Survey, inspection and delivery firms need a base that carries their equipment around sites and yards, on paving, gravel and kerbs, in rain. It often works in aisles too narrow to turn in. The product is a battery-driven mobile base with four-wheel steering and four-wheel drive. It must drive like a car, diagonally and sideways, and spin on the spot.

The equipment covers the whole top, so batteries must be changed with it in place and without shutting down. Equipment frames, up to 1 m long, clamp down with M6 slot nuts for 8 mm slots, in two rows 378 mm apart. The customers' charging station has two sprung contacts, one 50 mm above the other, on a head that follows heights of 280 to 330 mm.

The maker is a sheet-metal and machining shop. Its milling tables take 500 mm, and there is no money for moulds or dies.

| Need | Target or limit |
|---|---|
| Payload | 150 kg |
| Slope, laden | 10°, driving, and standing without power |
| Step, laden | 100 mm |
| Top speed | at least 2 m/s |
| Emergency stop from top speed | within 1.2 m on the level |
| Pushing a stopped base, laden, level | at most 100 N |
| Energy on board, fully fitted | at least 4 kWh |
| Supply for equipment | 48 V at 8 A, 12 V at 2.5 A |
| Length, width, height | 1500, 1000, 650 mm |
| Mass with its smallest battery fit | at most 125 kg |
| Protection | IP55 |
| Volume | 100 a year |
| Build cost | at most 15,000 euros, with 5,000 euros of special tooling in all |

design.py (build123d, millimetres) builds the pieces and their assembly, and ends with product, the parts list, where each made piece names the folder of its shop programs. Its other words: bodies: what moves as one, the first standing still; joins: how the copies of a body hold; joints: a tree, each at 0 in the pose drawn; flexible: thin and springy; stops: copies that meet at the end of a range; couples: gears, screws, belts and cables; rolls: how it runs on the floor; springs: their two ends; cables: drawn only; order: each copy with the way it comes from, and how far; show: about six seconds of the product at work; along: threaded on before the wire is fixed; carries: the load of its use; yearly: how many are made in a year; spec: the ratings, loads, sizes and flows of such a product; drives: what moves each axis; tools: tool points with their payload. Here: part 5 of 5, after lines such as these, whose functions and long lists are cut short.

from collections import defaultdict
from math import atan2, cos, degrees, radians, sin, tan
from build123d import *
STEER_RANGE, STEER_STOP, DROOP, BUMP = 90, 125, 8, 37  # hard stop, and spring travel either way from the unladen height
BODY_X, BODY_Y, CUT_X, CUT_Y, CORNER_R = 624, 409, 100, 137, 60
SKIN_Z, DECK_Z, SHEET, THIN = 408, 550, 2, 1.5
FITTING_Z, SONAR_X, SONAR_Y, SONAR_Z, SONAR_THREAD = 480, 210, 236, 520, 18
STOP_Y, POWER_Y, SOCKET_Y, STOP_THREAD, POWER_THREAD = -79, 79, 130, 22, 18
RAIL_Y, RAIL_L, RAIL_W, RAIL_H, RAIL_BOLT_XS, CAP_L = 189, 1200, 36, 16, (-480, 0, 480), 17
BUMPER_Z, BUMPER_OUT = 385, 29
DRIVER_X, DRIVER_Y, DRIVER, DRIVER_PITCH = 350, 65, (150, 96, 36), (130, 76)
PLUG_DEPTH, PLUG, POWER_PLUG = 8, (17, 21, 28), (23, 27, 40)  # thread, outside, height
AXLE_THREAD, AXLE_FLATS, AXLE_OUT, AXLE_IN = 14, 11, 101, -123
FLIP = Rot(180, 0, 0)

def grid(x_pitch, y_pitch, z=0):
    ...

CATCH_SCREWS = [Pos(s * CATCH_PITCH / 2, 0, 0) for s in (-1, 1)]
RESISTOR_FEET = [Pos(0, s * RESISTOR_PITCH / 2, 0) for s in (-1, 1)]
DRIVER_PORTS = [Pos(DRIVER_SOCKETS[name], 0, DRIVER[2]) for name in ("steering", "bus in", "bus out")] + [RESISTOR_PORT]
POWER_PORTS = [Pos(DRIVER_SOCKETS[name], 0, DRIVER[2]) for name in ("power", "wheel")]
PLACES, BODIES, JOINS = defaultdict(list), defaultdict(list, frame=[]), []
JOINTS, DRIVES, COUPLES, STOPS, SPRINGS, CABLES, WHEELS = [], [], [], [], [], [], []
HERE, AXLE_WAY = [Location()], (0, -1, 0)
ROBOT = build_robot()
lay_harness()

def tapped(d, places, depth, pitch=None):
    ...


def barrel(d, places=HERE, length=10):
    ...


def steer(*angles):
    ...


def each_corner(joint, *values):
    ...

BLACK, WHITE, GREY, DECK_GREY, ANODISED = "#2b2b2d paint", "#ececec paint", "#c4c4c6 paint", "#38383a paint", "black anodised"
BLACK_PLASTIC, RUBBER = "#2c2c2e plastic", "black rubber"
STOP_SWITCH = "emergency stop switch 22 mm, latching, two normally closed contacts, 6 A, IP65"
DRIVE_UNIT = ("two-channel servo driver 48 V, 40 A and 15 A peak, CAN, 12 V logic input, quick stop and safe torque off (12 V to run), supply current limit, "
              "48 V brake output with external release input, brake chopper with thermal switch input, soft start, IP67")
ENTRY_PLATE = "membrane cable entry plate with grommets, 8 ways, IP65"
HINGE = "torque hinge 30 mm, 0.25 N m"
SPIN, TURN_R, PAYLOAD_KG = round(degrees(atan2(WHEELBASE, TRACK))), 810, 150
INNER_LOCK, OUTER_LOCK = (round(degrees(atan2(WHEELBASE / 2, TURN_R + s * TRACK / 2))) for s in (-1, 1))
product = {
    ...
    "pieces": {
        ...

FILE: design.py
        "Motor driver": {"bought": DRIVE_UNIT, "grams": 620, "finish": "aluminium", "material": "aluminium", "threads": tapped(4, [p * FLIP for p in grid(*DRIVER_PITCH)], 9)
                         + barrel(PLUG[0], [p * FLIP for p in DRIVER_PORTS], PLUG_DEPTH) + barrel(POWER_PLUG[0], [p * FLIP for p in POWER_PORTS], PLUG_DEPTH)},
        "Brake resistor": {"bought": "aluminium-housed brake resistor 4 ohm 200 W with 100 C thermal switch and four-core lead, IP65", "grams": 290, "finish": "aluminium", "material": "aluminium", "threads": tapped(4, [p * FLIP for p in RESISTOR_FEET], 9)},
        "Contactor": {"bought": "sealed DC contactor 48 V 150 A with auxiliary contact, coil 12 V 4 W", "grams": 230, "finish": BLACK_PLASTIC},
        "Converter": {"bought": "potted DC-DC converter 48 V to 12 V 10 A with remote on/off", "grams": 290, "finish": "aluminium", "material": "aluminium"},
        "Payload switch": {"bought": "potted solid-state switch 60 V, reverse-blocking, with soft start and self-resetting 10 A electronic fuse, 12 V control", "grams": 40, "finish": BLACK_PLASTIC},
        "Junction box": {"bought": "passive sensor junction box, 8 keyed ports, IP67", "grams": 140, "finish": BLACK_PLASTIC},
        "Radio receiver": {"bought": "radio receiver 2.4 GHz, S.BUS, 5 V, sealed", "grams": 18, "finish": BLACK_PLASTIC},
        "Rear cable entry": {"bought": ENTRY_PLATE, "grams": 30, "finish": BLACK_PLASTIC, "material": "TPE"},
        "Front cable entry": {"bought": ENTRY_PLATE, "grams": 30, "finish": BLACK_PLASTIC, "material": "TPE"},
        "Ultrasonic sensor": {"bought": "ultrasonic sensor M18, 12 V 0.3 W, RS-485 loop-through, IP67", "grams": 18, "finish": BLACK_PLASTIC, "threads": barrel(SONAR_THREAD)},
        "Stop switch": {"bought": STOP_SWITCH, "grams": 30, "finish": "#d8c020 plastic", "threads": barrel(STOP_THREAD)},
        "Stop button": {"bought": STOP_SWITCH, "grams": 10, "finish": "#e0474c plastic"},
        "Power button": {"bought": "latching push switch 18 mm, 48 V 2 A, IP65", "grams": 25, "finish": "stainless steel", "threads": barrel(POWER_THREAD)},
        "Release switch": {"bought": "latching push switch 18 mm, one closing contact, 48 V 2 A, IP65", "grams": 25, "finish": "stainless steel", "threads": barrel(POWER_THREAD)},
        "Socket": {"bought": "flanged circular socket, 4 pins with coded keying, 60 V 10 A, with screw cap, IP67", "grams": 35, "finish": BLACK_PLASTIC},
        "Light strip": {"bought": "sealed LED light strip 12 V 3 W", "grams": 40, "finish": "white plastic", "material": "PC"},
        "Lamp": {"bought": "sealed LED lamp 12 V 3 W", "grams": 20, "finish": "light grey plastic", "material": "PC"},
        "Hinge fixed leaf": {"bought": HINGE, "grams": 10, "finish": "stainless steel", "material": "stainless steel"},
        "Hinge moving leaf": {"bought": HINGE, "grams": 9, "finish": "stainless steel", "material": "stainless steel"},
        "Door catch": {"bought": "push-to-open grab latch, holds 100 N, 12 mm throw", "grams": 18, "finish": BLACK_PLASTIC, "threads": tapped(3, CATCH_SCREWS, 9)},
        "Gland M12": {"bought": "GLAND M12"},
        "Gland M16": {"bought": "GLAND M16"},
        "Gland nut": {"bought": "gland lock nut M16x1.5", "grams": 4, "finish": "nickel", "material": "brass", "threads": tapped(16, [FLIP], 4, 1.5)},
        "Panel nut M18": {"bought": "panel nut M18x1", "grams": 4, "finish": "nickel", "material": "brass", "threads": tapped(18, [FLIP], 4, 1)},
        "Panel nut M22": {"bought": "panel nut M22x1", "grams": 6, "finish": "nickel", "material": "brass", "threads": tapped(22, [FLIP], 4, 1)},
        "Rivet nut": {"bought": "flush knurled rivet nut M6", "grams": 4, "finish": "stainless steel", "material": "stainless steel", "threads": tapped(6, HERE, 16)},
        "Thumb screw": {"bought": "knurled thumb screw DIN 464 M6x12", "grams": 22, "finish": "stainless steel", "material": "stainless steel", "threads": barrel(6, HERE, 12)},
        "Axle nut": {"bought": "nylon-insert nut DIN 985 M14x1.5", "grams": 26, "finish": "zinc steel", "material": "steel", "threads": tapped(AXLE_THREAD, [FLIP], 14, 1.5)},
        "Lock nut M4": {"bought": "ISO10511 M4"},
        "Standoff": {"bought": "STANDOFF M3x8"},
        "Hinge screw": {"bought": "ISO7380 M3x6", "finish": "stainless steel"},
        "Sill screw": {"bought": "ISO7380 M3x5", "finish": "stainless steel"},
        "Socket screw": {"bought": "ISO7380 M3x8", "finish": "blackened steel"},
        "Cover screw": {"bought": "ISO10642 M4x20", "finish": "blackened steel"},
        "Crown screw": {"bought": "socket cap screw M5x40, class 12.9, with captive hardened washer", "grams": 8, "finish": "blackened steel", "material": "steel",
                        "threads": [{**thread, "male": True} for thread in tapped(5, [Pos(0, 0, -17)], 22)]},
        "Cap insert": {"bought": "INSERT M3x4"},
        "Set screw M2.5x10": {"bought": "ISO4026 M2.5x10", "finish": "stainless steel"},
        "Set screw M3x6": {"bought": "ISO4026 M3x6", "finish": "stainless steel"},
        "Washer M8": {"bought": "ISO7089 M8"},
        "Clinch nut M3": {"bought": "CLINCH M3"},
        "Clinch nut M4": {"bought": "CLINCH M4"},
        "Clinch nut M5": {"bought": "CLINCH M5"},
        "Clinch nut M6": {"bought": "CLINCH M6"},
        "Box stud": {"bought": "STUD M4x12"},
        "Hatch stud": {"bought": "STUD M4x10", "finish": DECK_GREY},
        "Door stud": {"bought": "STUD M3x8", "finish": BLACK},
        "Panel stud": {"bought": "STUD M4x12", "finish": WHITE},
        "Cap screw M3x10": {"bought": "ISO4762 M3x10"},
        "Cap screw M3x12": {"bought": "ISO4762 M3x12"},
        "Cap screw M3x16": {"bought": "ISO4762 M3x16"},
        "Cap screw M3x30": {"bought": "ISO4762 M3x30"},
        "Cap screw M4x12": {"bought": "ISO4762 M4x12"},
        "Cap screw M4x20": {"bought": "ISO4762 M4x20"},
        "Cap screw M5x30": {"bought": "ISO4762 M5x30"},
        "Cap screw M8x55": {"bought": "ISO4762 M8x55"},
        "Button screw M3x6": {"bought": "ISO7380 M3x6"},
        "Button screw M3x8": {"bought": "ISO7380 M3x8"},
        "Button screw M3x10": {"bought": "ISO7380 M3x10"},
        "Button screw M4x8": {"bought": "ISO7380 M4x8", "finish": "stainless steel"},
        "Button screw M4x10": {"bought": "ISO7380 M4x10", "finish": "stainless steel"},
        "Button screw M5x8": {"bought": "ISO7380 M5x8"},
        "Button screw M6x16": {"bought": "ISO7380 M6x16", "finish": "stainless steel"},
        "Countersunk screw M3x10": {"bought": "ISO10642 M3x10", "finish": "stainless steel"},
        "Countersunk screw M3x20": {"bought": "ISO10642 M3x20", "finish": "stainless steel"},
        "Countersunk screw M6x20": {"bought": "ISO10642 M6x20", "finish": "stainless steel"},
        "Countersunk screw M6x25": {"bought": "ISO10642 M6x25"},
        "Tapping screw 3.5x9.5": {"bought": "TAPPING 3.5x9.5"},
        "Tapping screw 4.2x16": {"bought": "TAPPING 4.2x16", "finish": "blackened steel"},
        "Tapping screw 4.8x19": {"bought": "TAPPING 4.8x19"},
    },
    "bodies": dict(BODIES),
    # Screws without a lock nut are set with threadlocker, and those of the steering unit are of class 12.9. Its flanges, the glands and the bay's flanges are bedded in sealant.
    # Seals, bushes, captive dowels, clinch parts and inner bearing rings are drawn at their nominal size, and grip by their tolerances; wave washers at their fitted height
    "joins": JOINS,
    "joints": JOINTS,
    "stops": STOPS,
    "couples": COUPLES,
    # With 150 kg on a 10 degree slope the wheels need 515 N, and give 587 N at their rated torque. There gravity pulls 450 N, and the four brakes hold 600.
    # The drivers cap the wheels at 840 degrees a second, which is 2.2 m/s; the motors would reach 2.6 m/s.
    "drives": DRIVES,
    "springs": SPRINGS,
    "rolls": {"along": [-1, 0, 0], "wheels": WHEELS},
    "tools": [{"on": "Rail-1", "at": [0, 0, DECK_Z + THIN + RAIL_H], "payload_kg": PAYLOAD_KG}],
    "carries": [{"on": ["Rail-1", "Rail-2"], "newtons": round(PAYLOAD_KG * 9.81)}],

    # Pack rail, 48 V, 60 A: up to four packs, each through its dock, two 10 mm2 cores, M5 studs and a 70 A fuse of its own on the power board;
    #   the charging bars feed it through the diode and a 25 A fuse. A lead from dock to dock brings each pack's BMS onto the drivers' CAN,
    #   so that the controller reads charge, temperature and current, the charger's too. Its other pair is the interlock: the controller board bridges it,
    #   and each BMS senses this loop from its own cells, so that a docked pack switches on while the robot is still dead.
    # Drive rail, 48 V, 56 A: from the pack rail through the contactor, and a 30 A fuse and 2 x 4 mm2 for each driver. Each driver limits what it draws
    #   to 14 A: that gives the wheels their rated torque at top speed (10 A), and their peak torque up to 0.8 m/s. With a single pack the controller
    #   lowers this limit by what the payload takes, to 11.5 A at the least, so that the pack never trips.
    # Payload rail, 48 V, 10 A: from the pack rail through a 15 A fuse, the payload switch and 2 x 2.5 mm2 to the right socket, which has CAN as well.
    #   The controller turns the switch on, and a stop leaves it on. An overload trips the switch, which resets itself; the fuse only backs it up.
    # Logic rail, 12 V, 7 A: from the converter, which has a 5 A fuse on the pack rail, to the controller board and the drivers' logic, and through
    #   a self-resetting 4 A fuse to the left socket, which gives 3 A and has RS-232 as well. The power button switches the converter, so that nothing runs when it is off.
    # Each two-channel driver runs the hub motor of its corner (40 A peak, 13 A rated) and releases its brake (48 V, 0.21 A): three phases of 2.5 mm2, five Hall
    #   and two brake wires in one 7.5 mm cable. It runs the steering motor too (15 A peak, phases and both encoders in one 6 mm cable).
    # Each driver has a brake resistor, plugged into its end wall by 2 x 1.5 mm2 and the thermal switch's pair. They work only when the packs are full: the four take
    #   3.1 kW in a stop, and the 800 W of a laden descent at top speed for two minutes. The driver reports an open switch, and the robot slows to 0.5 m/s, 165 W.
    # A bus cable runs from the controller board to the two drivers at each end, with CAN, which ends there in 120 ohm, 12 V, and the go, enable and release lines.
    #   There are no fans.
    # A trunk cable runs from the controller board to the junction box at each end: the rear one serves the power button, the sockets' 12 V and signals,
    #   light strip and four ultrasonic sensors; the front one both lamps, light strip and five ultrasonic sensors. The receiver has its own lead.
    # The stop button has its own cable and two normally closed contacts, both fed with 12 V, so that a broken or earthed core is a stop. One feeds the go line,
    #   whose loss makes the drivers brake at once on their motors. Each holds a relay that drops 1.2 s later: one opens the contactor and cuts the drive rail,
    #   the other opens the enable line, which turns off the drivers' torque and brake outputs. The controller watches all four, and the contactor's auxiliary contact.
    #   After a stop, or with no power at all, springs apply the four wheel brakes.
    # Release line, 48 V, 0.85 A: the release switch behind the left door lifts all four brakes, past the drivers' electronics, so that the robot can be pushed (70 N laden).
    #   It is fed through a fuse and a diode each from the pack rail, and from the right socket, which takes an outside supply when no pack is alive. It passes
    #   the resting contacts of both stop relays, so it works only when the robot is stopped or off, and the controller won't start while it is on.
    # Plus and minus of a driver's lead are one sheathed cable, and the plugs on the boards are left out
    "cables": CABLES,
    # A wheel comes off at its own plug; the fork's cable is threaded on the bench, before its driver plug is wired on.
    # All cables are laid before the box is closed; they have no steps of their own
    "order": ROBOT.steps,
    "show": [
        {"move": {"roll": 900}, "seconds": 1.4},
        {"move": steer(INNER_LOCK, OUTER_LOCK, -INNER_LOCK, -OUTER_LOCK), "seconds": 0.7},
        {"move": steer(-SPIN, SPIN, SPIN, -SPIN), "seconds": 0.9},
        {"move": steer(*[STEER_RANGE] * 4), "seconds": 1},
        {"move": {**steer(0, 0, 0, 0), **each_corner("suspension", 35, 0, 0, 0)}, "seconds": 0.9},
        {"move": {"roll": 0, **each_corner("suspension", 0, 0, 0, 0)}, "seconds": 1.4},
    ],
    "spec": {"size": [2 * (BODY_X + BUMPER_OUT), 2 * (BODY_Y + BUMPER_OUT), DECK_Z + THIN + RAIL_H], "grams": 114000, "volts": 48, "watts": 2400, "ip": 55,
             "loads": [{"joint": drive["joint"], "newton_metres": drive["peak"]} for drive in DRIVES[:2]]},
}
